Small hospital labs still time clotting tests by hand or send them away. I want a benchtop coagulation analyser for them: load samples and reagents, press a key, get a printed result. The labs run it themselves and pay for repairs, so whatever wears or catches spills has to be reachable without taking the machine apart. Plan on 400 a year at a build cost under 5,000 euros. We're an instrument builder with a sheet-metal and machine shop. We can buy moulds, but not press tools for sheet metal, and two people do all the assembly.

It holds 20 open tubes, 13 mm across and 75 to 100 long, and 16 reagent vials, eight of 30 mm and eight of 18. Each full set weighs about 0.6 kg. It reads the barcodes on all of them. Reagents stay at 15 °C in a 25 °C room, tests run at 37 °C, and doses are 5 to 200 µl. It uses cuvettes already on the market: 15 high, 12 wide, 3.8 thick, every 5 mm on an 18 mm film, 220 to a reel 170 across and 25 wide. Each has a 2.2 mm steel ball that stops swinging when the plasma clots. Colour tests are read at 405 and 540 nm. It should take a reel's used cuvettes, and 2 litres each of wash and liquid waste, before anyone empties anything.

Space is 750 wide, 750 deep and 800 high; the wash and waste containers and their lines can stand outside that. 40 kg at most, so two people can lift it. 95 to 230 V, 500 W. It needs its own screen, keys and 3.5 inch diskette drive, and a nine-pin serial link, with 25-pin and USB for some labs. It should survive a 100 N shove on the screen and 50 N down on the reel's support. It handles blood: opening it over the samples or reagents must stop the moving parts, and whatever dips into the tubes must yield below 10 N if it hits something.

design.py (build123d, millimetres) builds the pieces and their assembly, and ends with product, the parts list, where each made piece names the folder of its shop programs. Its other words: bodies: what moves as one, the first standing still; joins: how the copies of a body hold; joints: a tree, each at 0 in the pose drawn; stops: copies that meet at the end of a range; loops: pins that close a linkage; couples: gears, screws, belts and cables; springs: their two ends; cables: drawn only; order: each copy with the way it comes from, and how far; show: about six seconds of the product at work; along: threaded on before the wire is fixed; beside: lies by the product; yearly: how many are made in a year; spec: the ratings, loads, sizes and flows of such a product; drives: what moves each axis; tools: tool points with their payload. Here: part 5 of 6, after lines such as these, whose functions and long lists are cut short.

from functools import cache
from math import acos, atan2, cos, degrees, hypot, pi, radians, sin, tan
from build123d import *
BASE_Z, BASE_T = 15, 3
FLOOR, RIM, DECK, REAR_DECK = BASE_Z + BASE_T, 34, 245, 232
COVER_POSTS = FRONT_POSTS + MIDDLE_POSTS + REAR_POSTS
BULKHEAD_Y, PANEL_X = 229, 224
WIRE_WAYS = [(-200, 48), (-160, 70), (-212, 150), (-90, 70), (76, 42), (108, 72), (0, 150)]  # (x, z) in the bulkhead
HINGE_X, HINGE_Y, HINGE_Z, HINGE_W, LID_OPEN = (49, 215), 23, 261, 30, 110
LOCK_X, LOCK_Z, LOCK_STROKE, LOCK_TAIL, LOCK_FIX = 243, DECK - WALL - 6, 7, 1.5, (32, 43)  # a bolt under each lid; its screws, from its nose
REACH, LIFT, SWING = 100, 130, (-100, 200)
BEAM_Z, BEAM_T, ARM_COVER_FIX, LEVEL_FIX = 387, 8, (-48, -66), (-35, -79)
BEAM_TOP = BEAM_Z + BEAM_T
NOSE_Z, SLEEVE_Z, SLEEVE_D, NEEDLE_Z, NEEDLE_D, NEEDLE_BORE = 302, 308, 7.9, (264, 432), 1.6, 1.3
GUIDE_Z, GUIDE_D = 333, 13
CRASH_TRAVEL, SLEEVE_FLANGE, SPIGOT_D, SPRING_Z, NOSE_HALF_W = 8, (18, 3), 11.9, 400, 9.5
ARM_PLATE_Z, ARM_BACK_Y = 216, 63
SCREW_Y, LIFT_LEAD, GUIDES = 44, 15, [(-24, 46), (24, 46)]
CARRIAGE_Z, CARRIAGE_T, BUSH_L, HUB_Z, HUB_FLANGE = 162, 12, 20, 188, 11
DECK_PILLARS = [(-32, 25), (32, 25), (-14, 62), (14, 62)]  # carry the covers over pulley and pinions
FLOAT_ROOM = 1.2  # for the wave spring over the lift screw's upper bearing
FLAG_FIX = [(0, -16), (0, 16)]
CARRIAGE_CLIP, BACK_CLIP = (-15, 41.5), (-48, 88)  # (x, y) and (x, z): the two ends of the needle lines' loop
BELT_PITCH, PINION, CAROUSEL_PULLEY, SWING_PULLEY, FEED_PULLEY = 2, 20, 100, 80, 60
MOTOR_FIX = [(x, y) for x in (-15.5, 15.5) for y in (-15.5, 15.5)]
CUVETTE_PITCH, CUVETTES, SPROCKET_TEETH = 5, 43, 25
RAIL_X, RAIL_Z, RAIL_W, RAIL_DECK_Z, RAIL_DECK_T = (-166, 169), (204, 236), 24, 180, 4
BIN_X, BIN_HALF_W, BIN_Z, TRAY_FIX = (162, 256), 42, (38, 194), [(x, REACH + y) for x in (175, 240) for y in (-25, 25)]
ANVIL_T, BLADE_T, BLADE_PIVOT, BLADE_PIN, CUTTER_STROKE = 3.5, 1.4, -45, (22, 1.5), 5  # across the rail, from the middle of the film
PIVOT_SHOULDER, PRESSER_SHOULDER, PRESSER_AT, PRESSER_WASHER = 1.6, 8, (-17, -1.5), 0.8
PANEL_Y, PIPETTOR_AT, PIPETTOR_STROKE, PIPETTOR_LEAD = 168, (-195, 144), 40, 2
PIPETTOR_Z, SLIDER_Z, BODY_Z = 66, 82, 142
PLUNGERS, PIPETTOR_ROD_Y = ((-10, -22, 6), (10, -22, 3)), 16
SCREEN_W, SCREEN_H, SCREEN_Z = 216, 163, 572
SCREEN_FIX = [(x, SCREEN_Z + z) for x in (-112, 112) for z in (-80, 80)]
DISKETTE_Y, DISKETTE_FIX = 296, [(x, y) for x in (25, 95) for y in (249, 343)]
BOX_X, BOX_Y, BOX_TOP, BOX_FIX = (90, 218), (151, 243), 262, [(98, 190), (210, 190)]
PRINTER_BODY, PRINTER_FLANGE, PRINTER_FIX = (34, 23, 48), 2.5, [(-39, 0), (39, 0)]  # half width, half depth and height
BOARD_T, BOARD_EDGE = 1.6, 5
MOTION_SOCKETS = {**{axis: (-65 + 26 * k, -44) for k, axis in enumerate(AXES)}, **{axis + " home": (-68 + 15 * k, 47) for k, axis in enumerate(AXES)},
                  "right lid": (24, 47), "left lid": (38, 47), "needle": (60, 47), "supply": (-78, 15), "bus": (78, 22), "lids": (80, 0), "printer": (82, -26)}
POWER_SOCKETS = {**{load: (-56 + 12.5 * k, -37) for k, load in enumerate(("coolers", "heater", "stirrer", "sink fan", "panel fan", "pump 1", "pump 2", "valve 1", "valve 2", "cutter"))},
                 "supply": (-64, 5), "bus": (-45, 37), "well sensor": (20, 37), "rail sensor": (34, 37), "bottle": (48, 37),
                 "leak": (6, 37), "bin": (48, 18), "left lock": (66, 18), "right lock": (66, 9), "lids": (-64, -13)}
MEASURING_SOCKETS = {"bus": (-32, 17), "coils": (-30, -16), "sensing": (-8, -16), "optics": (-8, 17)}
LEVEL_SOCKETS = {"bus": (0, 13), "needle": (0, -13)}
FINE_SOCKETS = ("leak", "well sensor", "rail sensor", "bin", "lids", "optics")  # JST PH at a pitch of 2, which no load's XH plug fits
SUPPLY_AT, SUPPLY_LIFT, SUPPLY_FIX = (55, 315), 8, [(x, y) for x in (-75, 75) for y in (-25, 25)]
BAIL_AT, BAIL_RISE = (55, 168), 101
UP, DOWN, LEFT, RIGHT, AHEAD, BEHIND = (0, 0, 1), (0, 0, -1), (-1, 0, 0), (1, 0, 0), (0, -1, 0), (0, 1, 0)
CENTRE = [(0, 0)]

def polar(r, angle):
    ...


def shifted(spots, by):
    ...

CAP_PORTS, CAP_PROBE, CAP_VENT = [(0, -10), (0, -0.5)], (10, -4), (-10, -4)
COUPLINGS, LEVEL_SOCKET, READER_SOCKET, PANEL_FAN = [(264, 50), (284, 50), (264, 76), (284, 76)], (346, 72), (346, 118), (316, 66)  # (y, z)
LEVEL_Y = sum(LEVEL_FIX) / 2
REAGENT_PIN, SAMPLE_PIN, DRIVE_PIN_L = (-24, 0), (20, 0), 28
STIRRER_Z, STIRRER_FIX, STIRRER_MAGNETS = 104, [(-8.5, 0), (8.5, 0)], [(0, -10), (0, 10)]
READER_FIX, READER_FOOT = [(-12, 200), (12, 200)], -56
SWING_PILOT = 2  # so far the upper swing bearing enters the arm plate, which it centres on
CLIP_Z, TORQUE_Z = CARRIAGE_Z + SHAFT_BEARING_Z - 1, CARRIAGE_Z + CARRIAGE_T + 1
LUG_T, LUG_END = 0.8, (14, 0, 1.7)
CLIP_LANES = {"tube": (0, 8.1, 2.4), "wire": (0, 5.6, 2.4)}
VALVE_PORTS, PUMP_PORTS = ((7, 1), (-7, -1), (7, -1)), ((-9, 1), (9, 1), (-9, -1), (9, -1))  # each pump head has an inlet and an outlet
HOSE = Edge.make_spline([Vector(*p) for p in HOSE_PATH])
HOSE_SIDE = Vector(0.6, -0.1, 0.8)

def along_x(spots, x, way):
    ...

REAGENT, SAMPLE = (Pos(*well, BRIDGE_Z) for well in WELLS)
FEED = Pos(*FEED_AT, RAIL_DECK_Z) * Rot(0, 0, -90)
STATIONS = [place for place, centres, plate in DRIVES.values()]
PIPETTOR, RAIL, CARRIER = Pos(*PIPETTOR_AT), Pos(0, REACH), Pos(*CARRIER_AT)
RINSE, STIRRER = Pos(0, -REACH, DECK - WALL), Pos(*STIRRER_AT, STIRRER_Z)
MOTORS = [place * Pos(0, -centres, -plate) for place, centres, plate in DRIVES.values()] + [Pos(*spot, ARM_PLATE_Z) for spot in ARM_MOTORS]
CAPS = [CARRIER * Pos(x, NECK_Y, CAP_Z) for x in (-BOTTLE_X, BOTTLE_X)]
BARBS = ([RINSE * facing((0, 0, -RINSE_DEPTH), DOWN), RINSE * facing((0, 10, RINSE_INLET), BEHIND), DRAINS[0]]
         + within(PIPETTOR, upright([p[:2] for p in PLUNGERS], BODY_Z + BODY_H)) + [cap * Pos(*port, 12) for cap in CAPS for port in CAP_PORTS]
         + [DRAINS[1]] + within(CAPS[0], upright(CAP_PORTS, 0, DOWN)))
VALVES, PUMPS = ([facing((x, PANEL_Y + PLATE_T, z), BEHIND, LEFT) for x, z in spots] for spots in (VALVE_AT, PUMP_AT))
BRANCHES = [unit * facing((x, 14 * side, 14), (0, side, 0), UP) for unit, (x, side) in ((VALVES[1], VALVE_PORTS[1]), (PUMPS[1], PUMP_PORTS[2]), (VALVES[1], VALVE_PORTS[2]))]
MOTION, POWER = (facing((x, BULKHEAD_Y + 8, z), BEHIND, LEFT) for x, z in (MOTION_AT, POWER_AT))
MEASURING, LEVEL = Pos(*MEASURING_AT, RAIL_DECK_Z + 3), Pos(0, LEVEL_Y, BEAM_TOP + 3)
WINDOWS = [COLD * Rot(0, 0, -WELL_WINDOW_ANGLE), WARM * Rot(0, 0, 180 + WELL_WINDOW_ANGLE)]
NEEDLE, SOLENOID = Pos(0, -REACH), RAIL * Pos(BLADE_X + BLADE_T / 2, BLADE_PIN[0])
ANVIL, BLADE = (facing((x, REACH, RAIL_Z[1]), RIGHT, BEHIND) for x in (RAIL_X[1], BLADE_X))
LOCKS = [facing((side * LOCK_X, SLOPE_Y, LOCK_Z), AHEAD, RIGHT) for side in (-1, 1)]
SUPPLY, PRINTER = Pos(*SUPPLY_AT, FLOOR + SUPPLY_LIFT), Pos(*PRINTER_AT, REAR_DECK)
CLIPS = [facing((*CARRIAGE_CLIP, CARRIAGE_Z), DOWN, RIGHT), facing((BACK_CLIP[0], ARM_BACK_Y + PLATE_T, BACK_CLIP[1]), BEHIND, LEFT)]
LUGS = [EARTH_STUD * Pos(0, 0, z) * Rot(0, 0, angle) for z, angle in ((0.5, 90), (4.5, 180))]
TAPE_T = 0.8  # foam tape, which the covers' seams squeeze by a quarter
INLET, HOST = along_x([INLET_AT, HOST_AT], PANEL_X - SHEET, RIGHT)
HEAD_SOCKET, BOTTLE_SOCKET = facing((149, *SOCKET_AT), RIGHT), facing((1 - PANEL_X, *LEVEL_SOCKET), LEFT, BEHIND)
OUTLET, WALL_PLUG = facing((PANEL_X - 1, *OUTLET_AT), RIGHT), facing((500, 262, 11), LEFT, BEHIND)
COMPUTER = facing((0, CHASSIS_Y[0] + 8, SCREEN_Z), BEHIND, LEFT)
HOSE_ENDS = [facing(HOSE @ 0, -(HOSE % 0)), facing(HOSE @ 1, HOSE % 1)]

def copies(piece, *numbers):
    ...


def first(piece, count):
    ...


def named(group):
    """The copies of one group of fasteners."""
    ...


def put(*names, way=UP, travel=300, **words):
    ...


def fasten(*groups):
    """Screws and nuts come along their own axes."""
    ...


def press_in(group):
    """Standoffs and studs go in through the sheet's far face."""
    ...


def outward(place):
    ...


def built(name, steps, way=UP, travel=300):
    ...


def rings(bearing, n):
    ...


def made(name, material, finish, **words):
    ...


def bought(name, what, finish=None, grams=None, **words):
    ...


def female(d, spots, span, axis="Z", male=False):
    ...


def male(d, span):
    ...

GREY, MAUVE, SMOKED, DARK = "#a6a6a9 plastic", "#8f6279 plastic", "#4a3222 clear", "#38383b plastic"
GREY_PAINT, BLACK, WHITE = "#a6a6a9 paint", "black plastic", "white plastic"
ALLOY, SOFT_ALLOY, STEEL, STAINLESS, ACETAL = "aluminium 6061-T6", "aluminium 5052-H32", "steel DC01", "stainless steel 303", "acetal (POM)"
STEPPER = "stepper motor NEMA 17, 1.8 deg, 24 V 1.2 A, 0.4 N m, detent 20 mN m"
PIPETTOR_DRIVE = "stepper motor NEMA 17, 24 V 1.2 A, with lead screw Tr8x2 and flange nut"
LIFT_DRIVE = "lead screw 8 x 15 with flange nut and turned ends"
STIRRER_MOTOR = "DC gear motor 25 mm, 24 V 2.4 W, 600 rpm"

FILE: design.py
CUTTER_SOLENOID = "pull solenoid with return spring, 24 V 24 W at 10% duty, 5 mm stroke"
LOCK_SOLENOID = "solenoid bolt with return spring, locks with current, 24 V 1.2 W continuous, 7 mm stroke"
MOTOR_THREADS = female(3, MOTOR_FIX, (0, -5))

PIECES = {}
for entry in (
        *(made(name, "PC-ABS V0", GREY) for name in ("Front cover", "Middle cover", "Service cover", "Rear cover", "Head frame", "Head shell")),
        *(made(name, "ABS", GREY) for name in ("Rail cover", "Front cradle", "Rear cradle", "Left arm cover", "Right arm cover")),
        *(made(name, "PC", SMOKED) for name in ("Left lid", "Right lid")),
        *(made(name, "ABS", DARK) for name in ("Reagent carousel", "Sample carousel")),
        *(made(name, "ABS", WHITE) for name in ("Reagent grip", "Sample grip")),
        made("Rinse cover", "acrylic", SMOKED), made("Bezel", "acrylic", MAUVE), made("Keypad overlay", "PET", "#a8868f plastic"),
        made("Key mat", "silicone", "#f2f2f2 plastic"), made("Shaft plug", "silicone", GREY), *(made(name, "PP", GREY) for name in ("Waste bin", "Bin guard", "Drip tray")), *(made(name, "PET", "clear") for name in ("Well pane", "Sink skirt")),
        *(made(name, "FR4", "green plastic") for name in ("Keypad board", "Motion board", "Power board", "Measuring board", "Level board")),
        *(made(name, STEEL, "zinc steel") for name in ("Bulkhead", "Mains panel", "Fan plate", "Stirrer bracket", "Bin tray", "Bow floor", "Splash guard")),
        *(made(name, "mild steel S235", "zinc steel") for name in ("Base", "Drive bridge", "Reader bracket")), made("Head chassis", SOFT_ALLOY, "aluminium"),
        made("Connector panel", STEEL, "#c4bdbb paint"), made("Interface case", SOFT_ALLOY, "#c0c3cb paint"), made("Interface floor", SOFT_ALLOY, "aluminium"),
        *(made(name, SOFT_ALLOY, GREY_PAINT) for name in ("Carrier", "Divider")),
        made("Column", "aluminium 6063-T6", GREY_PAINT), made("Column cap", ALLOY, GREY_PAINT), made("Heat sink", "aluminium 6063-T6", "aluminium"),
        *(made(name, "aluminium 3003-H14", "#2c2c2e paint") for name in ("Reagent well", "Sample well")),
        *(made(name, ALLOY, "aluminium") for name in ("Stirrer rotor", "Well collar", "Cover post", "Flute post", "Deck post", "Spindle housing", "Spacer", "Carousel hub", "Arm foot", "Arm back", "Arm plate", "Swing housing",
                                                      "Swing hub", "Hub sleeve", "Carriage", "Arm beam", "Rail deck", "Fluid panel", "Pipettor plate")),
        *(made(name, ALLOY, "black anodised aluminium") for name in ("Rail", "Measuring block", "Needle guide")),
        made("Needle sleeve", ACETAL, BLACK), made("Needle nose", "PTFE", BLACK), made("Coil holder", "phenolic laminate", "#6b4226 plastic"),
        *(made(name, "stainless steel 420", "stainless steel") for name in ("Anvil", "Blade")),
        made("Slider", ALLOY, "aluminium", threads=female(3, [p[:2] for p in PLUNGERS], (0, 12))),
        *(made(name + " plunger", "stainless steel 316", "stainless steel", threads=male(3, (-9, top))) for name, top in (("Large", -1), ("Small", 4))),
        *(made(name, STAINLESS, "stainless steel") for name in ("Spindle", "Well post")), made("Arm shaft", "stainless steel 304", "blackened steel"),
        *(made(name, "stainless steel 316", "stainless steel") for name in ("Needle", "Needle tip")),
        *(made(name, "stainless steel 304", "stainless steel") for name in ("Index disc 16", "Index disc 20", "Index disc 25", "Swing disc", "Gland", "Strip guide", "Bail", "Needle yoke", "Needle spring", "Blade spring")),
        *(made(name, ACETAL, WHITE) for name in ("Rail spacer", "Sprocket")), *(made(name, "phosphor bronze", "bronze") for name in ("Slider bush", "Torque block")),
        made("Rinse well", "PP", WHITE), made("Bottle cap", ACETAL, BLACK), made("Pipettor body", "acrylic", "clear"),
        *(made(name, "foam", "black foam") for name in ("Wall foam", "Floor foam", "Fan gasket")),
        bought("Foot", "rubber foot 30 x 15 with M4 stud", "black rubber", 14, material="rubber", threads=male(4, (BASE_Z, BASE_Z + 8))),
        bought("Hinge pin", "grooved pin ISO 8742 3 x 30", "stainless steel", 1.6), bought("Drive pin", f"ISO2338 4x{DRIVE_PIN_L}"), bought("Blade pin", "ISO2338 2x8"),
        bought("Magnet", "MAGNET 6x4"), bought("Stirrer magnet", "MAGNET 12x6"), bought("Bin magnet", "MAGNET 10x3"), bought("Crash magnet", "ring magnet 18 x 12 x 2, N35, magnetised along its axis", "nickel", 2),
        bought("Bumper", "FOOT 20x3", "clear"), bought("Stud M4x12", "STUD M4x12"), bought("Earth lug", "crimp ring terminal M4", "tin", 0.6),
        bought("Deck pillar", "hexagon spacer 5.5 x 18 with M3 stud", "brass", 4, threads=male(3, (0, -6))), bought("Line clip", "screw-down clip for two lines", WHITE, 0.2, material="PA6"),
        bought("Cone screw M4x8", "set screw with cone point ISO 4027 M4 x 8", "blackened steel", 0.5, threads=male(4, (0, -6.2))),
        *(bought(name, f"shoulder screw DIN 923 M3 x {shoulder}", "stainless steel", grams, threads=male(3, (-shoulder, -shoulder - 4.5)))
          for name, shoulder, grams in (("Blade screw", PIVOT_SHOULDER, 0.8), ("Spring screw", PRESSER_SHOULDER, 1.4))),
        bought("Blade washer", "ISO7089 M4"), bought("Countersunk screw M3x8", "ISO10642 M3x8"),
        bought("Lid lock", LOCK_SOLENOID, "zinc steel", 20), bought("Lock bolt", LOCK_SOLENOID, "steel", 4),
        bought("Wave spring", f"wave spring for a 625 bearing, 15.8 x 12.5, 2 free, 30 N at {FLOAT_ROOM}", "stainless steel", 0.2),
        bought("Supply pillar", f"hexagon spacer 7 x {SUPPLY_LIFT} with M4 stud", "brass", 3, threads=male(4, (SUPPLY_LIFT, SUPPLY_LIFT + 5.5)) + female(4, CENTRE, (0, 6.5))),
        bought("Solenoid", CUTTER_SOLENOID, "zinc steel", 62), bought("Armature", CUTTER_SOLENOID, "steel", 11),
        *(bought(f"Sealing washer M{d}", f"bonded sealing washer M{d}", "stainless steel", 0.2) for d in (3, 4)),
        bought("Edge trim", "EPDM edge trim for 2 mm sheet, 613 long", "black rubber", 18, material="rubber EPDM"),
        bought("Cap seal", "EPDM sponge washer for a 38 mm cap", "black foam", 0.5, material="foam"),
        *(bought(name, f"self-adhesive foam tape 3 x {TAPE_T}, {length} long", "#a6a6a9 foam", 0.1, material="foam") for name, length in (("Seam tape", 254), ("Short seam tape", 27))),
        bought("Earth stud", "STUD M4x15"), bought("Earth washer", "serrated lock washer DIN 6798 4.3", "zinc steel", 0.1),
        bought("Earth nut", "ISO4032 M4"), bought("Coupling nut", "ISO4035 M8x1"), bought("Socket nut", "ISO4035 M12x1"), bought("Nut M3", "ISO4032 M3"),
        bought("Clinch nut", "CLINCH M4"), bought("Small clinch nut", "CLINCH M3"),
        *(bought(f"Standoff {n}", f"STANDOFF M3x{n}") for n in (8, 20, 25)),
        *(bought("Screw " + size, "ISO7380 " + size) for size in ("M3x5", "M3x6", "M3x8", "M3x12", "M3x16", "M3x20", "M4x6", "M4x8", "M4x10", "M4x12", "M4x16", "M5x12", "M6x16")),
        *(bought("Screw " + size, "ISO4762 " + size) for size in ("M4x35", "M6x25")),
        *(bought("Set screw " + size, "ISO4026 " + size) for size in ("M3x6", "M4x5")),
        *(bought(f"Tapping screw {n}", f"TAPPING 2.9x{n}") for n in (9.5, 16)), bought("Fan screw 9.5", "TAPPING 4.8x9.5"),
        *(bought(f"{name} bearing {ring}", f"BEARING {number}") for name, number in (("Spindle", 6001), ("Screw", 625), ("Shaft", 6801), ("Swing", 6804)) for ring in ("inner", "outer")),
        bought("Stepper", STEPPER, "black paint", 268, threads=MOTOR_THREADS), bought("Stepper shaft", STEPPER, "steel", 17),
        bought("Pipettor motor", PIPETTOR_DRIVE, "black paint", 268, threads=MOTOR_THREADS), bought("Pipettor screw", PIPETTOR_DRIVE, "stainless steel", 42), bought("Pipettor nut", PIPETTOR_DRIVE, BLACK, 4),
        bought("Lift screw", LIFT_DRIVE, "stainless steel", 70), bought("Lift nut", LIFT_DRIVE, WHITE, 4),
        bought("Stirrer motor", STIRRER_MOTOR, "zinc steel", 85, threads=female(3, STIRRER_FIX, (0, -5.5))), bought("Stirrer shaft", STIRRER_MOTOR, "steel", 3),
        bought("Pinion", "timing pulley GT2 20 teeth, bore 5", "aluminium", 6, threads=female(3, [(0, 4)], (2.5, 8), "X")),
        *(bought(name, f"timing pulley GT2 {teeth} teeth, bore 12", "aluminium", grams, threads=female(3, [(0, 13)], (6, 12), "X"))
          for name, teeth, grams in (("Carousel pulley", CAROUSEL_PULLEY, 88), ("Feed pulley", FEED_PULLEY, 34))),
        bought("Swing pulley", f"timing pulley GT2 {SWING_PULLEY} teeth, bore 20, with two M3 holes in its face", "aluminium", 46,
               threads=female(3, [(0, 5)], (10, 25), "X") + female(3, FLAG_FIX, (0, 10))),
        *(bought(name + " belt", f"toothed belt GT2 {length} x 6", "black rubber", 2, material="rubber") for name, length in (("Carousel", 280), ("Feed", 188), ("Swing", 254), ("Lift", 164))),
        bought("Home fork", "slotted optical switch 5 V, 5 mm gap", BLACK, 3), *(bought(name, "reed switch 24 V 0.5 A", BLACK, 2) for name in ("Lid switch", "Bin switch")),
        bought("Leak sensor", "leak sensor with two electrodes, 5 V", BLACK, 2),
        bought("End washer", "washer DIN 9021 5.3", "stainless steel", 1.5), bought("Shim", "spacer ring 12 x 15 x 3.5", "steel", 1.7),
        bought("Retaining ring", "spiral retaining ring for a 21 mm bore", "stainless steel", 0.7, flexible=True),
        bought("Circlip", "circlip DIN 471 12", "blackened steel", 0.5, flexible=True), bought("Nylon spacer", "nylon spacer 3.2 x 6 x 3", WHITE, 0.1),
        bought("Bail washer", "nylon washer 4.3 x 20 x 1.2", WHITE, 0.4), bought("Buffer", "rubber washer 8 x 14 x 2", "black rubber", 0.3, material="rubber"),
        bought("Stop collar", "shaft collar DIN 705 8", "steel", 9, threads=female(4, [(0, 4)], (4, 8), "X")),
        bought("Guide rod", "hardened and ground shaft 8 h6 x 206", "steel", 81), bought("Torque rod", "hardened and ground shaft 8 h6 x 160", "steel", 63),
        bought("Pipettor rod", "hardened and ground shaft 6 h6 x 85", "steel", 19), bought("Carriage bush", "sintered bronze bush 8 x 11 x 20", "bronze", 6),
        bought("Shaft bush", "polymer plain bush 12 x 14 x 15", WHITE, 1),
        bought("Large seal", "ORING 6x2", material="rubber FKM"), bought("Small seal", "ORING 3x2", material="rubber FKM"),
        bought("Needle heater", "knurled sleeve heater 24 V 6 W with polyimide liner, earthed screen, thermistor and thermal fuse", "copper", 6),
        bought("Rail heater", "foil heater 24 V 25 W with thermal fuse", "orange rubber", 3),
        bought("Cooler", "thermoelectric module 30 x 30, 12 V 3 A", WHITE, 14), bought("Thermal protector", "thermal cut-out 70 C 5 A", WHITE, 2),
        bought("Thermistor", "NTC thermistor 10 k", BLACK, 0.2), bought("Drive coil", "solenoid coil 10 x 14 with iron core, 12 V 1 W", "copper", 7),
        bought("Sensing coil", "sending or pick-up coil 5 x 24, 10 mH", "copper", 1.5), bought("Photometer lamp", "LED 405 and 540 nm, 5 mm, 3 V 20 mA", "clear", 0.3),
        bought("Optical filter", "dual band-pass filter glass 5 x 2", "clear", 0.1, material="glass"), bought("Photodiode", "silicon photodiode TO-18", "steel", 0.4),
        bought("Sink fan", "fan 80 x 25, 24 V 2 W", BLACK, 80), bought("Panel fan", "fan 40 x 10, 24 V 1 W", BLACK, 15), bought("Head fan", "fan 60 x 15, 12 V 1 W", BLACK, 35),
        bought("Supply", "enclosed power supply 95-230 V to 24, 12 and 5 V, 400 W", "aluminium", 1650, threads=female(4, SUPPLY_FIX, (0, 7))),
        bought("Mains inlet", "IEC C14 inlet 230 V 6 A with switch, fuses and filter", BLACK, 110, threads=female(3, [(-30, 0), (30, 0)], (0, -5))),
        *(bought(name, "D-sub 9 panel socket", "zinc steel", 8, threads=female(3, [(-12.5, 0), (12.5, 0)], (0, -5))) for name in ("Host socket", "Reader socket")),
        bought("Printer socket", "D-sub 25 panel socket", "#d8d4bd plastic", 16, threads=female(3, [(-23.5, 0), (23.5, 0)], (0, -5))),
        bought("USB converter", "serial to twin USB converter module 5 V 0.5 W", BLACK, 25, threads=female(3, [(-17, 0), (17, 0)], (0, -5))),
        bought("Printer plug", "D-sub 25 plug with hood", "#d8d4bd plastic", 35), bought("Host plug", "D-sub 9 plug with hood", "#d8d4bd plastic", 20),
        bought("Head socket", "round push-in socket 12 mm, 4 poles", "zinc steel", 7),
        bought("Round socket", "round panel socket 12 mm, 4 poles", "zinc steel", 7, threads=male(12, (1, -14))),
        bought("Head plug", "round cable plug, 4 poles", "#b9b3a2 plastic", 8), bought("Level plug", "cable plug with hood, 4 poles", BLACK, 22),
        bought("Screen", "LCD panel 10.4 inch, 12 V 6 W", "#101014 plastic", 480, threads=female(3, shifted(SCREEN_FIX, (0, -SCREEN_Z)), (0, 6))),
        bought("Computer", "single-board computer 3.5 inch, 5 V 12 W", "green plastic", 320),
        bought("Diskette drive", "diskette drive 3.5 inch, 5 V 2 W", "#b9b3a2 plastic", 400, threads=female(3, shifted(DISKETTE_FIX, (0, -DISKETTE_Y)), (0, 6))),
        bought("Printer", "thermal panel printer 58 mm, 24 V 20 W", DARK, 260),
        bought("Barcode reader", "barcode scanner module with a front and two side windows, 5 V 1.5 W", BLACK, 115, threads=female(3, [(x, 0) for x, z in READER_FIX], (0, -6), "Y")),
        bought("Valve", "3-way solenoid valve 24 V 2.5 W, whose seat relieves at 3 bar", "#b9b3a2 plastic", 60), bought("Rinse pump", "diaphragm liquid pump 24 V 4 W", WHITE, 95),
        bought("Waste pump", "twin-head diaphragm liquid pump 24 V 6 W", WHITE, 120),
        bought("Drain washer", "nylon sealing washer 5.1 x 9 x 2", WHITE, 0.1), bought("Union", "PEEK ferrule union for 1.6 mm tube, 70 bar", "#c9b48a plastic", 0.6),
        bought("Branch", "Y connector for tube of 2 mm bore", WHITE, 0.6), bought("Reducing branch", "Y connector for tubes of 2 and 1 mm bore", WHITE, 0.6),
        bought("Level probe", "capacitive level probe M5 x 235, 5 V", "stainless steel", 14, threads=male(5, (0, -10))),
        bought("Mains plug", "IEC C13 plug of the mains cord with moulded strain relief, 230 V 10 A", BLACK, 35),
        bought("Wall plug", "earthed wall plug of the mains cord with moulded strain relief, 230 V 10 A", BLACK, 30), bought("Grommet", "open snap bushing for a 28 mm hole", BLACK, 1.2, material="PA6"),
        bought("Coupling", "panel quick coupling with compression nut, for tube of 2 mm bore", WHITE, 4, threads=male(8, (0, -7))), bought("Barb", "hose barb M5 for tube of 2 mm bore", WHITE, 0.5, threads=male(5, (0, -4))),
        bought("Bottle", "jerrican 2.5 l with 38 mm neck", "#e6e8ec plastic", 140, material="HDPE"),
        bought("Hose", "corrugated conduit 19 mm", "#9b9c9f plastic", 95, material="PA6", flexible=True), bought("Hose sleeve", "conduit end sleeve 19 mm", "#2b2b2d rubber", 8, material="rubber"),
        bought("Cuvette strip", f"cuvettes with steel balls, {CUVETTES} on their slotted film", "clear", 15, material="PP", flexible=True)):
    PIECES.update(entry)


def spindle_body(n, name):
    return [f"Spindle-{n}", *copies("Spindle bearing inner", 2 * n - 1, 2 * n), *copies("Spacer", 2 * n - 1, 2 * n), f"End washer-{n}",
            *named(name + " spindle screw"), *named(name + " pulley screw")]


def carousel_copies(n, name, index):
    return [*spindle_body(n, name), index, f"Carousel pulley-{n}", f"Carousel hub-{n}", f"Drive pin-{n}", named("hub set screws")[n - 1], named("hub screws")[n - 1],
            f"{name.title()} carousel-1", f"{name.title()} grip-1"]


ROTORS = ("reagent", "sample", "feed", "swing", "lift")
BODIES = {
    "frame": ["Base-1"],
    "carriage": ["Carriage-1", *first("Carriage bush", 2), "Lift nut-1", "Shaft bearing outer-1", "Retaining ring-1", "Line clip-1", *named("lift nut screws"), *named("carriage clip screw")],
    "arm": ["Arm shaft-1", "Shaft bearing inner-1", "Circlip-1", "Shim-1", "Torque block-1", "Arm beam-1", "Needle guide-1", "Needle yoke-1", "Needle spring-1", "Level board-1", *named("beam screw"), *named("yoke screws"),
            *first("Nylon spacer", 2), "Left arm cover-1", "Right arm cover-1", *named("block screw"), *named("beam clamp screw"), *named("level board screws"), *named("arm cover screws")],
    "needle": ["Needle sleeve-1", "Needle nose-1", "Needle heater-1", "Needle-1", "Needle tip-1", "Union-1", "Crash magnet-1"],
    "hub": ["Swing hub-1", "Torque rod-1", *first("Shaft bush", 2), *first("Swing bearing inner", 2), "Hub sleeve-1", "Swing disc-1", "Swing pulley-1", *named("swing pulley screw"), *named("flag screws")],
    "lift screw": ["Lift screw-1", *first("Screw bearing inner", 2), "Pinion-6", *named("pinion screw 6")],
    "reagent carousel": carousel_copies(1, "reagent", "Index disc 16-1"),
    "sample carousel": carousel_copies(2, "sample", "Index disc 20-1"),
    "sprocket": [*spindle_body(3, "feed"), "Index disc 25-1", "Feed pulley-1", *copies("Spacer", 7, 8), "Sprocket-1", "End washer-4", *named("sprocket screw")],
    "strip": ["Cuvette strip-1"], "blade": ["Blade-1"], "armature": ["Armature-1", "Blade pin-1"],
    **{name + " rotor": [f"Stepper shaft-{n}", f"Pinion-{n}", *named(f"pinion screw {n}")] for n, name in enumerate(ROTORS, 1)},
    "slider": ["Slider-1", "Slider bush-1", "Pipettor nut-1", "Large plunger-1", "Small plunger-1", *named("plunger nut"), *named("pipettor nut screws")],
    "pipettor rotor": ["Pipettor screw-1"],
    "stirrer": ["Stirrer shaft-1", "Stirrer rotor-1", *first("Stirrer magnet", 2), *named("stirrer set screw")],
    "box": ["Interface case-1", "Interface floor-1", *first("Printer socket", 2), "USB converter-1", "Printer plug-1",
            *(name for group in ("box standoffs", "box screws", "front port screws", "rear port screws") for name in named(group))],
    "left lid": ["Left lid-1", "Magnet-1"], "right lid": ["Right lid-1", "Magnet-2"], "left bolt": ["Lock bolt-1"], "right bolt": ["Lock bolt-2"],
    "bin": ["Waste bin-1", *first("Bin magnet", 2)], "bail": ["Bail-1"],
}


def joined(how, *groups):
    return [[name if name.rpartition("-")[2].isdigit() else name + "-1", host if host.rpartition("-")[2].isdigit() else host + "-1", how]
            for host, names in groups for name in names]


JOINS = joined(
    "press", ("Base", [*named("foot nuts"), *named("base nuts"), *named("post studs"), "Earth stud"]),
    ("Carrier", named("left bail nut") + named("right bail nut") + named("left tab nuts") + named("right tab nuts")), ("Divider", named("rear divider nuts") + named("front divider nuts")),
    ("Bulkhead", named("board standoffs") + named("splash guard nuts") + first("Grommet", len(WIRE_WAYS))), ("Head chassis", named("computer standoffs")), ("Fan plate", named("fan standoffs")),
    ("Bin tray", named("tray standoffs")), ("Interface case", named("box standoffs")), ("Front cover", first("Hinge pin", 4)),
    *((f"Spindle housing-{n}", copies("Spindle bearing outer", 2 * n - 1, 2 * n)) for n in (1, 2, 3)),
    *((f"Spindle-{n}", copies("Spindle bearing inner", 2 * n - 1, 2 * n)) for n in (1, 2, 3)),
    *((f"Carousel hub-{n}", [f"Drive pin-{n}"]) for n in (1, 2)),
    ("Arm foot", [*first("Guide rod", 2), "Screw bearing outer-1"]), ("Arm beam", ["Needle guide"]), ("Lift screw", first("Screw bearing inner", 2)),
    ("Guide rod-1", ["Buffer-1"]), ("Guide rod-2", ["Buffer-2"]), ("Carriage", [*first("Carriage bush", 2), "Shaft bearing outer"]),
    ("Swing hub", ["Torque rod", *first("Shaft bush", 2), *first("Swing bearing inner", 2)]), ("Swing housing", first("Swing bearing outer", 2)),
    ("Needle sleeve", ["Needle heater", "Needle nose"]), ("Slider", ["Slider bush"]), ("Pipettor plate", ["Pipettor rod"]),
    ("Armature", ["Blade pin"]), ("Waste bin", first("Bin magnet", 2)), ("Reagent well", ["Edge trim-1"]), ("Sample well", ["Edge trim-2"]), *((f"Bottle cap-{n}", [f"Cap seal-{n}"]) for n in (1, 2)),
    ("Head shell", ["Head socket-1"]), ("Head socket-1", ["Head plug"]), ("Round socket-2", ["Head plug-2"]), ("Round socket-1", ["Level plug"]),
    ("Printer socket-2", ["Printer plug"]), ("Mains inlet", ["Mains plug"]), ("Host socket", ["Host plug"]), ("Valve-2", ["Branch-1", "Reducing branch"]), ("Waste pump", ["Branch-2"]),
) + joined(
    "glue", ("Stirrer rotor", first("Stirrer magnet", 2)), ("Left lid", ["Magnet-1"]), ("Right lid", ["Magnet-2"]), ("Front cover", [*first("Lid switch", 2), "Keypad board", "Keypad overlay"]), ("Head frame", ["Bezel"]),
    ("Reagent well", ["Wall foam", "Floor foam", "Thermistor-1", "Well collar-1", "Well pane-1"]), ("Sample well", ["Well collar-2", "Well pane-2"]), ("Heat sink", ["Thermal protector", "Sink skirt"]),
    ("Rail", ["Rail heater"]), ("Bin tray", ["Bin switch"]), ("Fan plate", ["Fan gasket"]), ("Middle cover", ["Short seam tape", "Seam tape-2"]), ("Service cover", ["Seam tape-1"]), ("Carrier", first("Bumper", 2)), ("Coil holder", first("Sensing coil", 4)),
    ("Measuring block", ["Thermistor-2", *first("Drive coil", 4), "Coil holder", "Photometer lamp", "Optical filter", "Photodiode"]),
    ("Reagent carousel", ["Reagent grip"]), ("Sample carousel", ["Sample grip"]), ("Needle heater", ["Needle"]),
) + joined("press", ("Hose", first("Hose sleeve", 2))) + joined("clamp", ("Arm shaft", ["Arm beam"])) + joined("crimp", ("Needle", ["Union"])) + joined(
    "braze", ("Needle", ["Needle tip"])) + joined(
    "snap", ("Arm shaft", ["Circlip"]), ("Carriage", ["Retaining ring"])) + joined(
    "rests", ("Front cover", ["Shaft plug"]), ("Carousel hub-1", ["Reagent carousel"]), ("Carousel hub-2", ["Sample carousel"]), ("Carrier", first("Bottle", 2)), *((f"Bottle-{n}", [f"Cap seal-{n}"]) for n in (1, 2)))


def point(place, *local):
    return [round(v, 2) for v in (place * Pos(*local)).position]


def hinge(name, moves, at, on="frame", axis=UP, **words):
    return {"name": name, "type": "hinge", "on": on, "moves": moves, "at": list(at), "axis": list(axis), **words}


def slide(name, moves, at, axis, travel, **words):
    return {"name": name, "type": "slide", "on": "frame", "moves": moves, "at": list(at), "axis": list(axis), "range": list(travel), **words}

JOINTS = [
    slide("lift", "carriage", (0, SCREW_Y, CARRIAGE_Z), UP, (-LIFT, 2)),  # an open lid stops its steps and leaves its current on; without power the detent's 20 mN m hold the arm's 10
    hinge("swing", "arm", (0, 0, CLIP_Z + 3), on="carriage", range=list(SWING)),
    slide("needle", "needle", (0, -REACH, (GUIDE_Z + BEAM_TOP) / 2), UP, (0, CRASH_TRAVEL), on="arm"),
    hinge("hub", "hub", (0, 0, ARM_PLATE_Z + SWING_PILOT - 7)),
    hinge("lift screw", "lift screw", (0, SCREW_Y, ARM_PLATE_Z)),
    hinge("reagents", "reagent carousel", point(REAGENT, 0, 0, -10)),
    hinge("samples", "sample carousel", point(SAMPLE, 0, 0, -10)),
    hinge("feed", "sprocket", point(FEED, 0, 0, -10)),
    slide("strip", "strip", (0, REACH, RAIL_Z[1]), RIGHT, (0, CUVETTE_PITCH * SPROCKET_TEETH), comes_out=True),  # a length of the reel's 220 cuvettes, over one turn of the sprocket
    slide("cutter", "armature", point(SOLENOID, 0, 0, RAIL_Z[1] - 16), UP, (-CUTTER_STROKE, 0)),
    hinge("blade", "blade", point(BLADE, BLADE_PIVOT, 0, BLADE_T / 2), axis=RIGHT),
    *(hinge(name + " motor", name + " rotor", point(place, 0, 0, 0)) for name, place in zip(ROTORS, MOTORS)),
    slide("pipettor", "slider", point(PIPETTOR, 0, PIPETTOR_ROD_Y, SLIDER_Z), UP, (0, PIPETTOR_STROKE)),
    hinge("pipettor motor", "pipettor rotor", point(PIPETTOR, 0, 0, PIPETTOR_Z)),
    hinge("stirrer", "stirrer", point(STIRRER, 0, 0, 0)),
    *(hinge(name, name, (side * HINGE_X[0], HINGE_Y, HINGE_Z), axis=LEFT, range=[0, LID_OPEN], holds_by="hand") for name, side in (("left lid", -1), ("right lid", 1))),
    *(slide(side + " lock", side + " bolt", point(lock, 0, 0, -10), AHEAD, (0, LOCK_STROKE)) for side, lock in zip(("left", "right"), LOCKS)),
    slide("bin", "bin", (BIN_X[1], REACH, BIN_Z[0]), RIGHT, (0, 110), comes_out=True),
    slide("box", "box", (sum(BOX_X) / 2, sum(BOX_Y) / 2, REAR_DECK), UP, (0, 60), loose=True),
    hinge("bail", "bail", point(CARRIER, 0, *BAIL_AT), axis=LEFT, range=[-4, 37], holds_by=["Bail washer-1", "Bail-1"]),  # swings back to free the caps and the bottles
]
COUPLES = [
    {"follows": "lift screw", "drive": "lift", "ratio": -360 / LIFT_LEAD, "between": ["Lift screw-1", "Lift nut-1"], "unit": True},
    {"follows": "lift motor", "drive": "lift screw", "between": ["Pinion-5", "Pinion-6"], "belt": "Lift belt-1"},
    {"follows": "swing motor", "drive": "hub", "between": ["Pinion-4", "Swing pulley-1"], "belt": "Swing belt-1"},
    {"follows": "reagent motor", "drive": "reagents", "between": ["Pinion-1", "Carousel pulley-1"], "belt": "Carousel belt-1"},
    {"follows": "sample motor", "drive": "samples", "between": ["Pinion-2", "Carousel pulley-2"], "belt": "Carousel belt-2"},
    {"follows": "feed motor", "drive": "feed", "between": ["Pinion-3", "Feed pulley-1"], "belt": "Feed belt-1"},
    {"follows": "strip", "drive": "feed", "ratio": CUVETTE_PITCH * SPROCKET_TEETH / 360, "between": ["Cuvette strip-1", "Sprocket-1"]},
    {"follows": "pipettor motor", "drive": "pipettor", "ratio": -360 / PIPETTOR_LEAD, "between": ["Pipettor screw-1", "Pipettor nut-1"], "unit": True},
]


def spindle_steps(n, name, index, pulley, belt):
    """One belt drive, on the plate that carries it."""
    back = [round(v, 6) for v in STATIONS[n - 1].y_axis.direction]
    return [put(f"Stepper-{n}", f"Stepper shaft-{n}", way=DOWN, travel=60), *fasten(name + " motor screws"),
            *built(name + " spindle", [put(f"Spindle housing-{n}"), put(*rings("Spindle bearing", 2 * n), travel=40), put(f"Spacer-{2 * n - 1}", travel=30),
                                       put(*rings("Spindle bearing", 2 * n - 1), travel=20), put(f"Spindle-{n}", travel=50), put(f"Spacer-{2 * n}", way=DOWN, travel=20),
                                       put(f"End washer-{n}", way=DOWN, travel=10), *fasten(name + " spindle screw")], travel=60),
            *fasten(name + " housing screws"), put(index, travel=50), put(f"Home fork-{n}", way=back, travel=20), *fasten(f"fork screws {n}"),
            put(pulley, travel=50), *fasten(name + " pulley screw"), put(f"Pinion-{n}", travel=30), *fasten(f"pinion screw {n}"), put(belt, in_place="wound")]


# Set screws, spindle screws, the large plunger and the bail's pivots go in with thread locker, and the barbs with sealant.
# The coolers lie in heat paste. Each belt is tightened along its motor's slots, and the two cone screws aim the needle.
ORDER = [
    put("Base"), *fasten("foot nuts", "base nuts"), press_in("post studs"), put("Earth stud", way=DOWN, travel=17), put(*first("Foot", 4), way=DOWN, travel=12),
    *(put(name, travel=14) for name in ("Earth washer-1", "Earth lug-1", "Earth nut-1", "Earth lug-2", "Earth washer-2", "Earth nut-2")), put("Bow floor"), *fasten("bow screws"),
    # arm module; the lift screw's two bearings are pressed on the bench, against an anvil in the hole of the arm foot
    *built("lift", [
        put("Arm foot"), put(*first("Guide rod", 2), travel=20), put(*first("Buffer", 2), travel=210), put(*rings("Screw bearing", 1), travel=12),
        *built("carriage", [put("Carriage"), put(*first("Carriage bush", 2), travel=25), put(*rings("Shaft bearing", 1), travel=10), put("Retaining ring", travel=10),
                            put("Line clip-1", way=DOWN, travel=10), *fasten("carriage clip screw"), put("Lift nut", "Lift screw", travel=170), *fasten("lift nut screws")]),
        put(*rings("Screw bearing", 2), travel=30), put("Stop collar", travel=70), *fasten("collar screw")]), *fasten("arm bolts"),
    put("Arm shaft", travel=70), put("Circlip", way=DOWN, travel=10), put("Shim", travel=240), put("Torque block", travel=240), *fasten("block screw"),
    put("Arm back", way=BEHIND, travel=60), *fasten("arm back bolts"), put("Home fork-5", way=LEFT, travel=30), *fasten("fork screws 5"), put("Line clip-2", way=BEHIND, travel=10), *fasten("back clip screw"),
    put("Wave spring", travel=25),
    *built("arm plate", [
        put("Arm plate"),
        *built("swing housing", [put("Swing housing"), put(*rings("Swing bearing", 1), travel=20), put(*rings("Swing bearing", 2), travel=12)], way=DOWN, travel=20), *fasten("swing housing screws"),
        *built("swing hub", [put("Swing hub"), put("Shaft bush-1", way=DOWN, travel=20), put("Shaft bush-2", travel=20), put("Torque rod", way=DOWN, travel=15)], way=DOWN, travel=60),
        put("Hub sleeve", travel=30), *built("swing pulley", [put("Swing pulley"), put("Swing disc", way=DOWN, travel=10), *fasten("flag screws")], travel=20),
        *fasten("swing pulley screw"), put("Home fork-4", way=AHEAD, travel=20), *fasten("fork screws 4"),
        put("Stepper-4", "Stepper shaft-4", way=DOWN, travel=40), put("Stepper-5", "Stepper shaft-5", way=DOWN, travel=40), *fasten("arm motor screws"),
        put("Pinion-4", "Pinion-5", travel=25), *fasten("pinion screw 4", "pinion screw 5")], travel=380),
    *fasten("arm plate screws"), put("Pinion-6", travel=25), *fasten("pinion screw 6"), put("Swing belt", in_place="wound"), put("Lift belt", in_place="wound"),
    put(*first("Deck pillar", len(DECK_PILLARS)), travel=30),
    # carousel drives and wells
    *built("reagent drive", [put("Drive bridge-1"), *spindle_steps(1, "reagent", "Index disc 16-1", "Carousel pulley-1", "Carousel belt-1")]),
    *built("sample drive", [put("Drive bridge-2"), *spindle_steps(2, "sample", "Index disc 20-1", "Carousel pulley-2", "Carousel belt-2")]), *fasten("bridges screws"),
    *built("stirrer", [put("Stirrer bracket"), put("Stirrer motor", "Stirrer shaft", way=DOWN, travel=30), *fasten("stirrer screws"), put("Stirrer rotor", travel=12),
                       *fasten("stirrer set screw"), put(*first("Stirrer magnet", 2), travel=8)]),
    *fasten("stirrer bracket screws"),
    *built("sink fan", [put("Fan plate"), press_in("fan standoffs"), put("Sink fan", way=RIGHT, travel=20), *fasten("sink fan screws"), put("Fan gasket", way=LEFT, travel=20)]), *fasten("fan plate screws"),
    *built("reader", [put("Reader bracket"), put("Barcode reader", way=AHEAD, travel=20), *fasten("reader screws"), put("Rinse well", travel=130), *fasten("rinse well screws"),
                      put("Barb-1", way=DOWN, travel=8), put("Barb-2", way=BEHIND, travel=8)]), *fasten("reader bracket screws"),
    put(*first("Well post", 8)), put(*first("Flute post", 2)), put(*first("Cover post", len(COVER_POSTS))), put(*first("Deck post", 4)), *fasten("posts bolts"),
    *built("cold well", [put("Reagent well"), put("Well collar-1", travel=130), put("Thermistor-1", way=DOWN, travel=10), put("Floor foam", way=DOWN, travel=10), put("Wall foam", way=UP, travel=130),
                         put("Well pane-1", way=outward(WINDOWS[0]), travel=20), put("Edge trim-1", travel=10),
                         put("Drain washer-1", way=DOWN, travel=12), put("Barb-3", way=DOWN, travel=12), put(*first("Cooler", 2), way=DOWN, travel=10), put("Heat sink", way=DOWN, travel=10),
                         put(*first("Sealing washer M3", 3), travel=130), *fasten("sink screws"), put("Thermal protector", way=BEHIND, travel=10), put("Sink skirt", way=DOWN, travel=10)]),
    *built("sample well", [put("Sample well"), put("Well collar-2", travel=130), put("Well pane-2", way=outward(WINDOWS[1]), travel=20), put("Edge trim-2", travel=10),
                           put("Drain washer-2", way=DOWN, travel=12), put("Barb-10", way=DOWN, travel=12)]), put(*first("Sealing washer M4", 8), travel=130), *fasten("well screws"),
    *(step for n in (1, 2) for step in built(f"hub {n}", [put(f"Carousel hub-{n}"), put(f"Drive pin-{n}", travel=45)])), *fasten("hub screws", "hub set screws"),
    # cuvette rail
    *built("bin tray", [put("Bin tray"), press_in("tray standoffs"), put("Bin switch", way=DOWN, travel=25)]), *fasten("tray screws"), put("Bin guard"), *fasten("bin guard screws"),
    *built("rail deck", [
        put("Rail deck"), *spindle_steps(3, "feed", "Index disc 25-1", "Feed pulley-1", "Feed belt-1"),
        put(*copies("Nylon spacer", 3, 4, 5, 6), travel=10), put("Measuring board", travel=20), *fasten("measuring board screws"), put(*first("Rail spacer", 2), travel=40),
        *built("rail", [put("Rail"), put("Measuring block", way=DOWN, travel=40), *fasten("block screws"), put("Rail heater", way=DOWN, travel=10), put("Thermistor-2", way=LEFT, travel=10),
                        put(*copies("Drive coil", 1, 2), "Photometer lamp", way=AHEAD, travel=25), put("Optical filter", way=BEHIND, travel=20),
                        put(*copies("Drive coil", 3, 4), "Photodiode", way=BEHIND, travel=25), put("Coil holder", way=DOWN, travel=22), put(*first("Sensing coil", 4), way=DOWN, travel=22),
                        put("Anvil", way=RIGHT, travel=10), *fasten("anvil screws"), put("Solenoid", "Armature", way=BEHIND, travel=20), *fasten("solenoid screws"),
                        put("Blade", travel=15), put("Blade screw", "Blade pin", way=RIGHT, travel=10),
                        *built("blade spring", [put("Spring screw"), put("Blade spring", way=LEFT, travel=15), put("Blade washer", way=LEFT, travel=15)], way=RIGHT, travel=15)], travel=60),
        *fasten("rail screws"), put("Spacer-7", travel=50), put("Spacer-8", travel=40), put("Sprocket", travel=20), put("End washer-4", travel=20), *fasten("sprocket screw"),
        put("Cuvette strip", travel=30), put("Strip guide", travel=40), *fasten("strip guide screws")]),
    *fasten("rail deck screws"),
    # fluidics
    put("Drip tray"), *fasten("drip tray screws"),
    *built("fluid panel", [
        put("Fluid panel"),
        *built("pipettor", [
            put("Pipettor plate"), put("Pipettor rod", travel=15), put("Pipettor motor", "Pipettor screw", way=DOWN, travel=90), *fasten("pipettor motor screws"),
            *built("slider", [put("Slider"), put("Slider bush", travel=30), put("Pipettor nut", way=DOWN, travel=20), *fasten("pipettor nut screws"), put("Large plunger", travel=15),
                              *built("small plunger", [put("Small plunger"), put(*named("plunger nut"), way=DOWN, travel=14)], travel=15)], travel=90),
            *built("pipettor body", [put("Pipettor body"), put("Large seal", "Small seal", way=DOWN, travel=8), put("Gland", way=DOWN, travel=8), *fasten("gland screws"),
                                     put("Barb-4", "Barb-5", travel=8)], travel=30)], way=AHEAD, travel=70),
        *fasten("pipettor screws"), put("Home fork-6", way=RIGHT, travel=20), *fasten("fork screws 6"), put(*first("Valve", 2), "Rinse pump", "Waste pump", way=BEHIND, travel=20), *fasten("fluid unit screws"),
        put(*first("Branch", 2), "Reducing branch", way=DOWN, travel=8), put("Leak sensor", way=BEHIND, travel=10), *fasten("leak sensor screw")]),
    *fasten("fluid panel bolts"),
    # column, bulkhead and supply
    put("Column"), *fasten("column bolts"),
    *built("bulkhead", [put("Bulkhead"), press_in("board standoffs"), *fasten("splash guard nuts")]),
    *fasten("bulkhead screws", "column ties"), put(*first("Grommet", len(WIRE_WAYS)), path=[[0, 28, 0], [0, 0, 260]]),
    put("Motion board", "Power board", way=BEHIND, travel=40), put(*named("board screws"), path=[[0, 40, 0], [0, 0, 200]]),
    *built("supply", [put("Supply"), put(*first("Supply pillar", 4), way=DOWN, travel=8)]), *fasten("supply bolts"),
    *built("connector panel", [put("Connector panel"), put(*first("Coupling", 4), "Round socket-1", way=LEFT, travel=20),
                               put(*first("Coupling nut", 4), "Socket nut-1", way=RIGHT, travel=20), put("Reader socket", way=RIGHT, travel=15), *fasten("reader socket screws")]),
    put("Mains panel"), *fasten("panels screws"), put("Host socket", path=[[-10, 0, 0], [0, 0, 200]]), put("Mains inlet", path=[[-9, 0, 0], [0, 0, 200]]), *fasten("mains panel screws"),
    put("Splash guard", path=[[0, 0, 5], [0, 18, 0], [0, 0, 220]]), *fasten("splash guard screws"),
    put("Panel fan", travel=200), *fasten("panel fan screws"), put(*named("panel fan nuts"), way=RIGHT, travel=8),
    put("Round socket-2", way=RIGHT, travel=30), put("Socket nut-2", path=[[-15, 0, 0], [0, 0, 200]]),
    # covers
    *built("front cover", [put("Front cover"), put(*first("Lid switch", 2), way=DOWN, travel=20), put("Keypad board", travel=40), put("Key mat", travel=40), put("Keypad overlay", travel=40),
                           *(put(f"Lid lock-{n}", f"Lock bolt-{n}", way=DOWN, travel=20) for n in (1, 2)), *fasten("lock screws"),
                           put("Shaft plug", way=BEHIND, travel=40)], travel=400), put("Rinse cover", travel=30), *fasten("rinse screws"),
    {"group": "middle cover", "steps": [put("Middle cover"), put("Short seam tape", way=LEFT, travel=10), put("Seam tape-2", way=AHEAD, travel=10)]}, put("@middle cover", path=[[0, 0, 4], [280, 0, 0]]),
    *built("service cover", [put("Service cover"), put("Seam tape-1", way=AHEAD, travel=10), put("Front cradle", travel=40), put("Rear cradle", travel=40), *fasten("cradle screws")], way=LEFT, travel=280),
    put("Rear cover", way=BEHIND, travel=200), *fasten("cover screws", "side screws"), put("Printer", travel=60), *fasten("printer screws"),
    put("Rail cover", travel=200), *fasten("rail cover screws"),
    *built("bin", [put("Waste bin"), put(*first("Bin magnet", 2), way=DOWN, travel=5)], way=RIGHT, travel=120),
    *built("interface", [put("Interface case"), press_in("box standoffs"), put("Printer socket-1", "USB converter", path=[[0, 12, 0], [0, 0, -30]]), *fasten("front port screws"),
                         put("Printer socket-2", path=[[0, -12, 0], [0, 0, -30]]), *fasten("rear port screws"), put("Interface floor", way=DOWN, travel=10), *fasten("box screws")], travel=40),
    put("Printer plug", way=BEHIND, travel=20), put("Level plug", way=LEFT, travel=20), put("Mains plug", "Host plug", "Head plug-2", way=RIGHT, travel=40), put("Wall plug"),
    *built("reagent carousel", [put("Reagent carousel"), put("Reagent grip", travel=10)]), *built("sample carousel", [put("Sample carousel"), put("Sample grip", travel=10)]),
    *built("left lid", [put("Left lid"), put("Magnet-1", way=DOWN, travel=5)]), *built("right lid", [put("Right lid"), put("Magnet-2", way=DOWN, travel=5)]),
    put("Hinge pin-1", way=RIGHT, travel=32), put("Hinge pin-2", way=LEFT, travel=32), put("Hinge pin-3", way=RIGHT, travel=32), put("Hinge pin-4", way=RIGHT, travel=32),
    # arm head
    *built("arm head", [put("Arm beam"), put("Needle guide", way=DOWN, travel=12),
                        *built("needle", [put("Needle sleeve"), put("Needle heater", travel=100), put("Needle nose", way=DOWN, travel=8),
                                          *built("brazed needle", [put("Needle"), put("Needle tip", way=DOWN, travel=5)], travel=150), put("Crash magnet", travel=40)], travel=140),
                        put("Needle spring", travel=40), put("Needle yoke", travel=50), *fasten("yoke screws"), put("Union", travel=12),
                        put(*first("Nylon spacer", 2), travel=10), put("Level board", travel=20), *fasten("level board screws")], travel=60),
    *fasten("beam screw", "beam clamp screw"), put("Left arm cover", way=LEFT, travel=30), put("Right arm cover", way=RIGHT, travel=30), *fasten("arm cover screws"),
    # display head
    put("Column cap", travel=30),
    *built("head", [put("Head chassis"), press_in("computer standoffs"), put("Screen", way=AHEAD, travel=20), *fasten("screen screws"),
                    put("Computer", path=[[0, 10, 0], [0, 0, 220]]), put(*named("computer screws"), way=BEHIND, travel=240), put("Head fan", way=AHEAD, travel=20), *fasten("head fan screws"),
                    put("Diskette drive", way=RIGHT, travel=170), *fasten("diskette screws")], travel=40),
    put(*named("head bolts"), travel=320), *built("head frame", [put("Head frame"), put("Bezel", way=AHEAD, travel=10)], way=AHEAD, travel=60), *fasten("frame screws"),
    *built("head shell", [put("Head shell"), put("Head socket-1", way=RIGHT, travel=20)], way=BEHIND, travel=210), *fasten("shell screws"), put("Head plug", way=RIGHT, travel=15),
    # bottles
    *built("carrier", [put("Carrier"), *fasten("left tab nuts", "right tab nuts", "left carrier screws", "right carrier screws", "left bail nut", "right bail nut"),
                       *built("divider", [put("Divider"), *fasten("rear divider nuts", "front divider nuts")]), *fasten("rear divider screws", "front divider screws"), put(*first("Bottle", 2)),
                       *built("wash cap", [put("Bottle cap-1"), put("Barb-6", "Barb-7", travel=8), put("Cap seal-1", "Barb-11", "Barb-12", way=DOWN, travel=20)], travel=30),
                       *built("waste cap", [put("Bottle cap-2"), put("Barb-8", "Barb-9", travel=8), put("Cap seal-2", way=DOWN, travel=20)], travel=30), put(*first("Bumper", 2), way=BEHIND, travel=10),
                       put(*first("Level probe", 2), travel=260), put("Bail washer-1", way=LEFT, travel=10), put("Bail washer-2", way=RIGHT, travel=10), put("Bail", travel=140), *fasten("left bail screw", "right bail screw")]),
    *built("hose", [put("Hose"), *(put(f"Hose sleeve-{n}", way=[round(v, 4) for v in end.z_axis.direction], travel=12) for n, end in enumerate(HOSE_ENDS, 1))], travel=400),
]


# ---------------------------------------------------------------- cables and tubes

LEAD, SIGNAL, BROWN, BLUE, EARTH = "black rubber", "#8a8d90 plastic", "#6b4226 plastic", "#2c5aa0 plastic", "#7fae2a plastic"
TUBE, WASTE, BEIGE = "#f0f0ee plastic", "#e0301e plastic", "#b9b3a2 plastic"


def end(place, spot, way=UP):
    """A terminal on a placed piece: where it is, and the way that its lead leaves."""
    here = (place * Pos(*spot)).position
    return here, (place * Pos(*spot) * Pos(*way)).position - here


def socket(board, sockets, name, pin=0):
    """pin counts from the socket's middle."""
    pitch, high = (2, 6) if name in FINE_SOCKETS else (2.5, 7)
    return end(board, (sockets[name][0] + pitch * pin, sockets[name][1], BOARD_T + high))


def motion(name, pin=0):
    return socket(MOTION, MOTION_SOCKETS, name, pin)


def power(name, pin=0):
    return socket(POWER, POWER_SOCKETS, name, pin)


def measuring(name, pin=0):
    return socket(MEASURING, MEASURING_SOCKETS, name, pin)


def supply(k):
    return end(SUPPLY, (100, 10 * k - 41, 22))


def computer(k, row=-44):
    return end(COMPUTER, (10 * k - 55, row, 11))


def motor(place):
    return end(place, (0, -27, -35.5), AHEAD)


def barb(n):
    return end(BARBS[n - 1], (0, 0, 10))


def nipple(unit, port):
    return end(unit, (port[0], 19 * port[1], 14), (0, port[1], 0))


def branch(n, side):
    return end(BRANCHES[n - 1], (4.5 * side, 0, 14))


def coupling(n, outside=False):
    return end(along_x(COUPLINGS, -PANEL_X, LEFT)[n - 1], (0, 0, 27 if outside else -14), UP if outside else DOWN)


def at(x, y, z, way):
    return Vector(x, y, z), Vector(*way)


def station(body, spot, way):
    return [body, [round(v, 2) for v in spot], [round(v, 4) for v in way.normalized()]]


def bent(body, corners, d):
    """Straight runs, with bends of a little over three diameters."""
    corners = [Vector(c) for c in corners]
    stations = [station(body, corners[0], corners[1] - corners[0])]
    for a, b, c in zip(corners, corners[1:], corners[2:]):
        r = min(3.3 * d, (b - a).length * (0.95 if a == corners[0] else 0.48), (c - b).length * (0.95 if c == corners[-1] else 0.48))
        stations += [station(body, b - (b - a).normalized() * r, b - a), station(body, b + (c - b).normalized() * r, c - b)]
    return stations + [station(body, corners[-1], corners[-1] - corners[-2])]


def lead(d, finish, start, moves, finish_at, body="frame"):
    """Each move runs along one axis, to the figure given or else to the far terminal's."""
    corners, goal = [tuple(start[0])], tuple(finish_at[0])
    for move in moves.split():
        k = "xyz".index(move[0])
        corners.append((*corners[-1][:k], float(move[1:] or goal[k]), *corners[-1][k + 1:]))
    return {"d": d, "finish": finish, "through": bent(body, corners[:-1] + [goal], d)}


def through_arm(line, d, finish, head, aside, moves, finish_at):
    """From the head down the shaft, in which it takes up the swing as twist; under the carriage to its clip; and in a free loop to the clip on the arm back."""
    (_, y, z), held = ((clip * Pos(*CLIP_LANES[line])).position for clip in CLIPS)
    under = [(*aside, TORQUE_Z + 10), (*aside, z), (aside[0], y, z), (CARRIAGE_CLIP[0] - 30, y, z)]
    rest = lead(d, finish, at(held.X - 18, held.Y, held.Z, RIGHT), moves, finish_at)
    return {**rest, "through": head + bent("carriage", under, d) + rest["through"]}


def hanging(start, spots, finish_at, body="frame"):
    """A free curve between two terminals."""
    spots = [start[0], *map(Vector, spots), finish_at[0]]
    ways = [start[1], *((c - b).normalized() + (b - a).normalized() for a, b, c in zip(spots, spots[1:], spots[2:])), -finish_at[1]]
    return [station("frame" if k else body, spot, way) for k, (spot, way) in enumerate(zip(spots, ways))]


def through_hose(k, d, finish, start, before, after, finish_at, count=24):
    """Line k of the six that lie round the hose's bore."""
    aside = lambda t: Plane((0, 0, 0), (HOSE % t).cross(HOSE_SIDE), HOSE % t).from_local_coords((*polar(4.4, 60 * k), 0))
    inlet, outlet = ((HOSE @ t + aside(t) + HOSE % t * (44 * side), HOSE % t * side) for t, side in ((0, -1), (1, 1)))
    inside = [station("frame", HOSE @ (n / count) + aside(n / count), HOSE % (n / count)) for n in range(count + 1)]
    return {"d": d, "finish": finish, "through": hanging(start, before, inlet) + inside + hanging(outlet, after, finish_at)}


def probe(n):
    return end(CAPS[n - 1], (*CAP_PROBE, 18))


TUBE_ASIDE, WIRE_ASIDE = (-1.8, -2), (1.6, -1.6)  # in the shaft's bore
NEEDLE_TUBE = (bent("needle", [(0, -REACH, NEEDLE_Z[1]), (0, -REACH, NEEDLE_Z[1] + 12)], 1.6)  # its bight in the hump lets the needle give way
               + bent("arm", [(0, -REACH, 458), (0, -REACH, 470), (0, -66, 470), (0, -66, 440), (*TUBE_ASIDE, 440), (*TUBE_ASIDE, BEAM_Z)], 1.6))
NEEDLE_WIRE = bent("arm", [socket(LEVEL, LEVEL_SOCKETS, "bus")[0], (0, LEVEL_Y + LEVEL_SOCKETS["bus"][1], 426), (*WIRE_ASIDE, 426), (*WIRE_ASIDE, BEAM_Z)], 2.5)
LEVEL_LEAD = end(BOTTLE_SOCKET, (0, 0, 36))


def head_wire(finish, start, pin):
    """From the needle or its heater, over the yoke and in a bight to a pin of the level board."""
    x, y, z = plug = socket(LEVEL, LEVEL_SOCKETS, "needle", pin)[0]
    out = (start[-1][0], 8 - REACH, start[-1][2])
    return {"d": 0.8, "finish": finish, "through": bent("needle", [*start, out], 0.8) + bent("arm", [(x, y - 10, 432), (x, y, 432), plug], 0.8)}


def wires(finish, spot, name, pins, lane):
    """The wires of a part in the measuring block, side by side to their pins."""
    x, y, z = spot
    return [lead(1, finish, at(x + 1.2 * pole, y, z, DOWN), f"z{lane + 0.6 * pole} y{113 + 0.6 * pole} x{-40 + 0.6 * pole} z{lane + 8 + 0.6 * pole} {'y x' if name == 'optics' else 'x y'} z",
                 measuring(name, pin)) for pole, pin in zip((-1, 1, 0), pins)]


# Mains, 95 to 230 V, passes the inlet's switch, fuses and filter to the supply; earth is bonded at its own stud, under its own nut.
# 24 V, 12 A: motion board 6 A (six A4988 drivers, 1.2 A a phase, and the printer's 1 A), power board 6 A.
# 12 V, 3 A and 5 V, 4 A: computer, screen, diskette drive and head fan, by the outside lead to the head.
# The computer's ports give 5 V to keypad, barcode reader, a hand reader's socket and the host socket, which feeds the interface box, and 12 V to the measuring board.
# Motion board: a driver and a home fork for each of sample, reagent, feed, swing, lift and pipettor. The two lid switches lie in series:
#   an open lid cuts five drivers, and blocks the lift's steps, whose motor keeps its current and holds the arm.
#   Through them "lids" feeds a relay on the power board, without which stirrer and cutter have no 24 V.
#   "needle" feeds the level board and the needle heater through a fuse of 0.5 A, and "printer" the printer through one of 1.6 A.
# Power board: a MOSFET each for the two coolers (in series with their cut-out), rail heater, stirrer, two fans, two pumps,
#   two valves, the cutter's solenoid and both lid locks, which hold the lids until the arm is parked over the rinse well;
#   inputs for two thermistors, the bottles' level probes and the leak sensor, which stops the pumps.
#   The bin's switch works a relay in the cutter's 24 V: with the bin out the blade is dead, and the feed waits.
#   Loads have XH 2 or VH 2 plugs, but the cutter VH 3, so it can't be plugged in past the bin's relay.
#   The thermistors and the leak sensor have PH 2, the bin's switch PH 3 and the lids' lead PH 4, so no sensor fits a 24 V socket.
# Measuring board: for each of two channels two drive coils, a sending and a receiving coil.
#   Its plugs all differ: XH 4 for the bus, XH 5 for the drive coils, XH 6 for the sensing coils and PH 5 for the optics.
# Motion, power and measuring boards each run on a crystal of 16 MHz.
# Level board: the needle as a capacitive probe against the earthed wells, the lines of its heater and thermistor, and a Hall switch
#   that stops the probe's oscillator, and so the lift, when the needle's magnet rises.
# Washing liquid: left bottle, valve, plunger, valve, needle; and left bottle, rinse pump, rinse well. A blocked needle lifts its valve's seat toward the bottle.
# The waste pump has one head for the rinse well and one for both wells' drains, which run down to it; both end in the right bottle. Each cap has a vent.
# Tubes of 3 and 4 mm have a bore of 2; the needle's is 1.6 x 1.
# The leads of keypad, lid switches and locks hang in bights, and are plugged in while the front cover is held 200 above its seat; the printer's likewise.
CABLES = [
    # mains
    lead(2, BROWN, end(INLET, (-12, 0, -45), DOWN), "x y260 z92 y z", supply(0)),
    lead(2, BLUE, end(INLET, (12, 0, -45), DOWN), "x y z", supply(1)),
    lead(2, EARTH, end(INLET, (0, -8, -45), DOWN), "x168 y312 z x y", end(LUGS[0], LUG_END, RIGHT)),
    lead(2, EARTH, end(LUGS[1], LUG_END, RIGHT), "x168 z62 y x z", supply(2)),
    # low-voltage supply
    lead(4, LEAD, supply(4), "z x y", motion("supply")),
    lead(4, LEAD, supply(6), "z93 x z y", power("supply")),
    lead(4, LEAD, supply(8), "z x206 y312 x180 y x", end(OUTLET, (0, 0, -14), DOWN)),
    lead(3, LEAD, end(PRINTER, (-20, 12, -PRINTER_BODY[2]), DOWN), "z124 x140 z164 x z y", motion("printer")),
    # tubes
    lead(3, TUBE, barb(4), "z226 y x z", nipple(VALVES[0], VALVE_PORTS[0])),
    lead(3, TUBE, barb(5), "z226 x y z", nipple(VALVES[1], VALVE_PORTS[0])),
    lead(3, TUBE, nipple(VALVES[0], VALVE_PORTS[2]), "z140 y215 x y z", branch(3, 1)),
    lead(3, TUBE, nipple(VALVES[0], VALVE_PORTS[1]), "z136 y215 x y z", branch(1, 1)),
    lead(3, TUBE, branch(1, -1), "z122 x-194 z y x", coupling(1)),
    lead(3, TUBE, nipple(PUMPS[0], PUMP_PORTS[0]), "z118 x-192 z54 y z x", coupling(3)),
    lead(3, TUBE, nipple(PUMPS[0], PUMP_PORTS[1]), "z132 x-104 z112 y-44 x z y", barb(2)),
    lead(3, TUBE, barb(1), "z88 y-44 z108 x-104 y x-124 z128 x z", nipple(PUMPS[1], PUMP_PORTS[0])),
    lead(3, TUBE, barb(3), "z84 y-42 z104 x-104 y z48 x z", branch(2, -1)),
    lead(3, TUBE, barb(10), "z78 y-60 x-52 y-8 x-98 z58 y z42 x z", branch(2, 1)),
    lead(3, TUBE, nipple(PUMPS[1], PUMP_PORTS[3]), "z36 x-196 z56 y z x", coupling(4)),
    lead(3, WASTE, nipple(PUMPS[1], PUMP_PORTS[1]), "z118 y214 x-204 z44 y z x", coupling(2)),
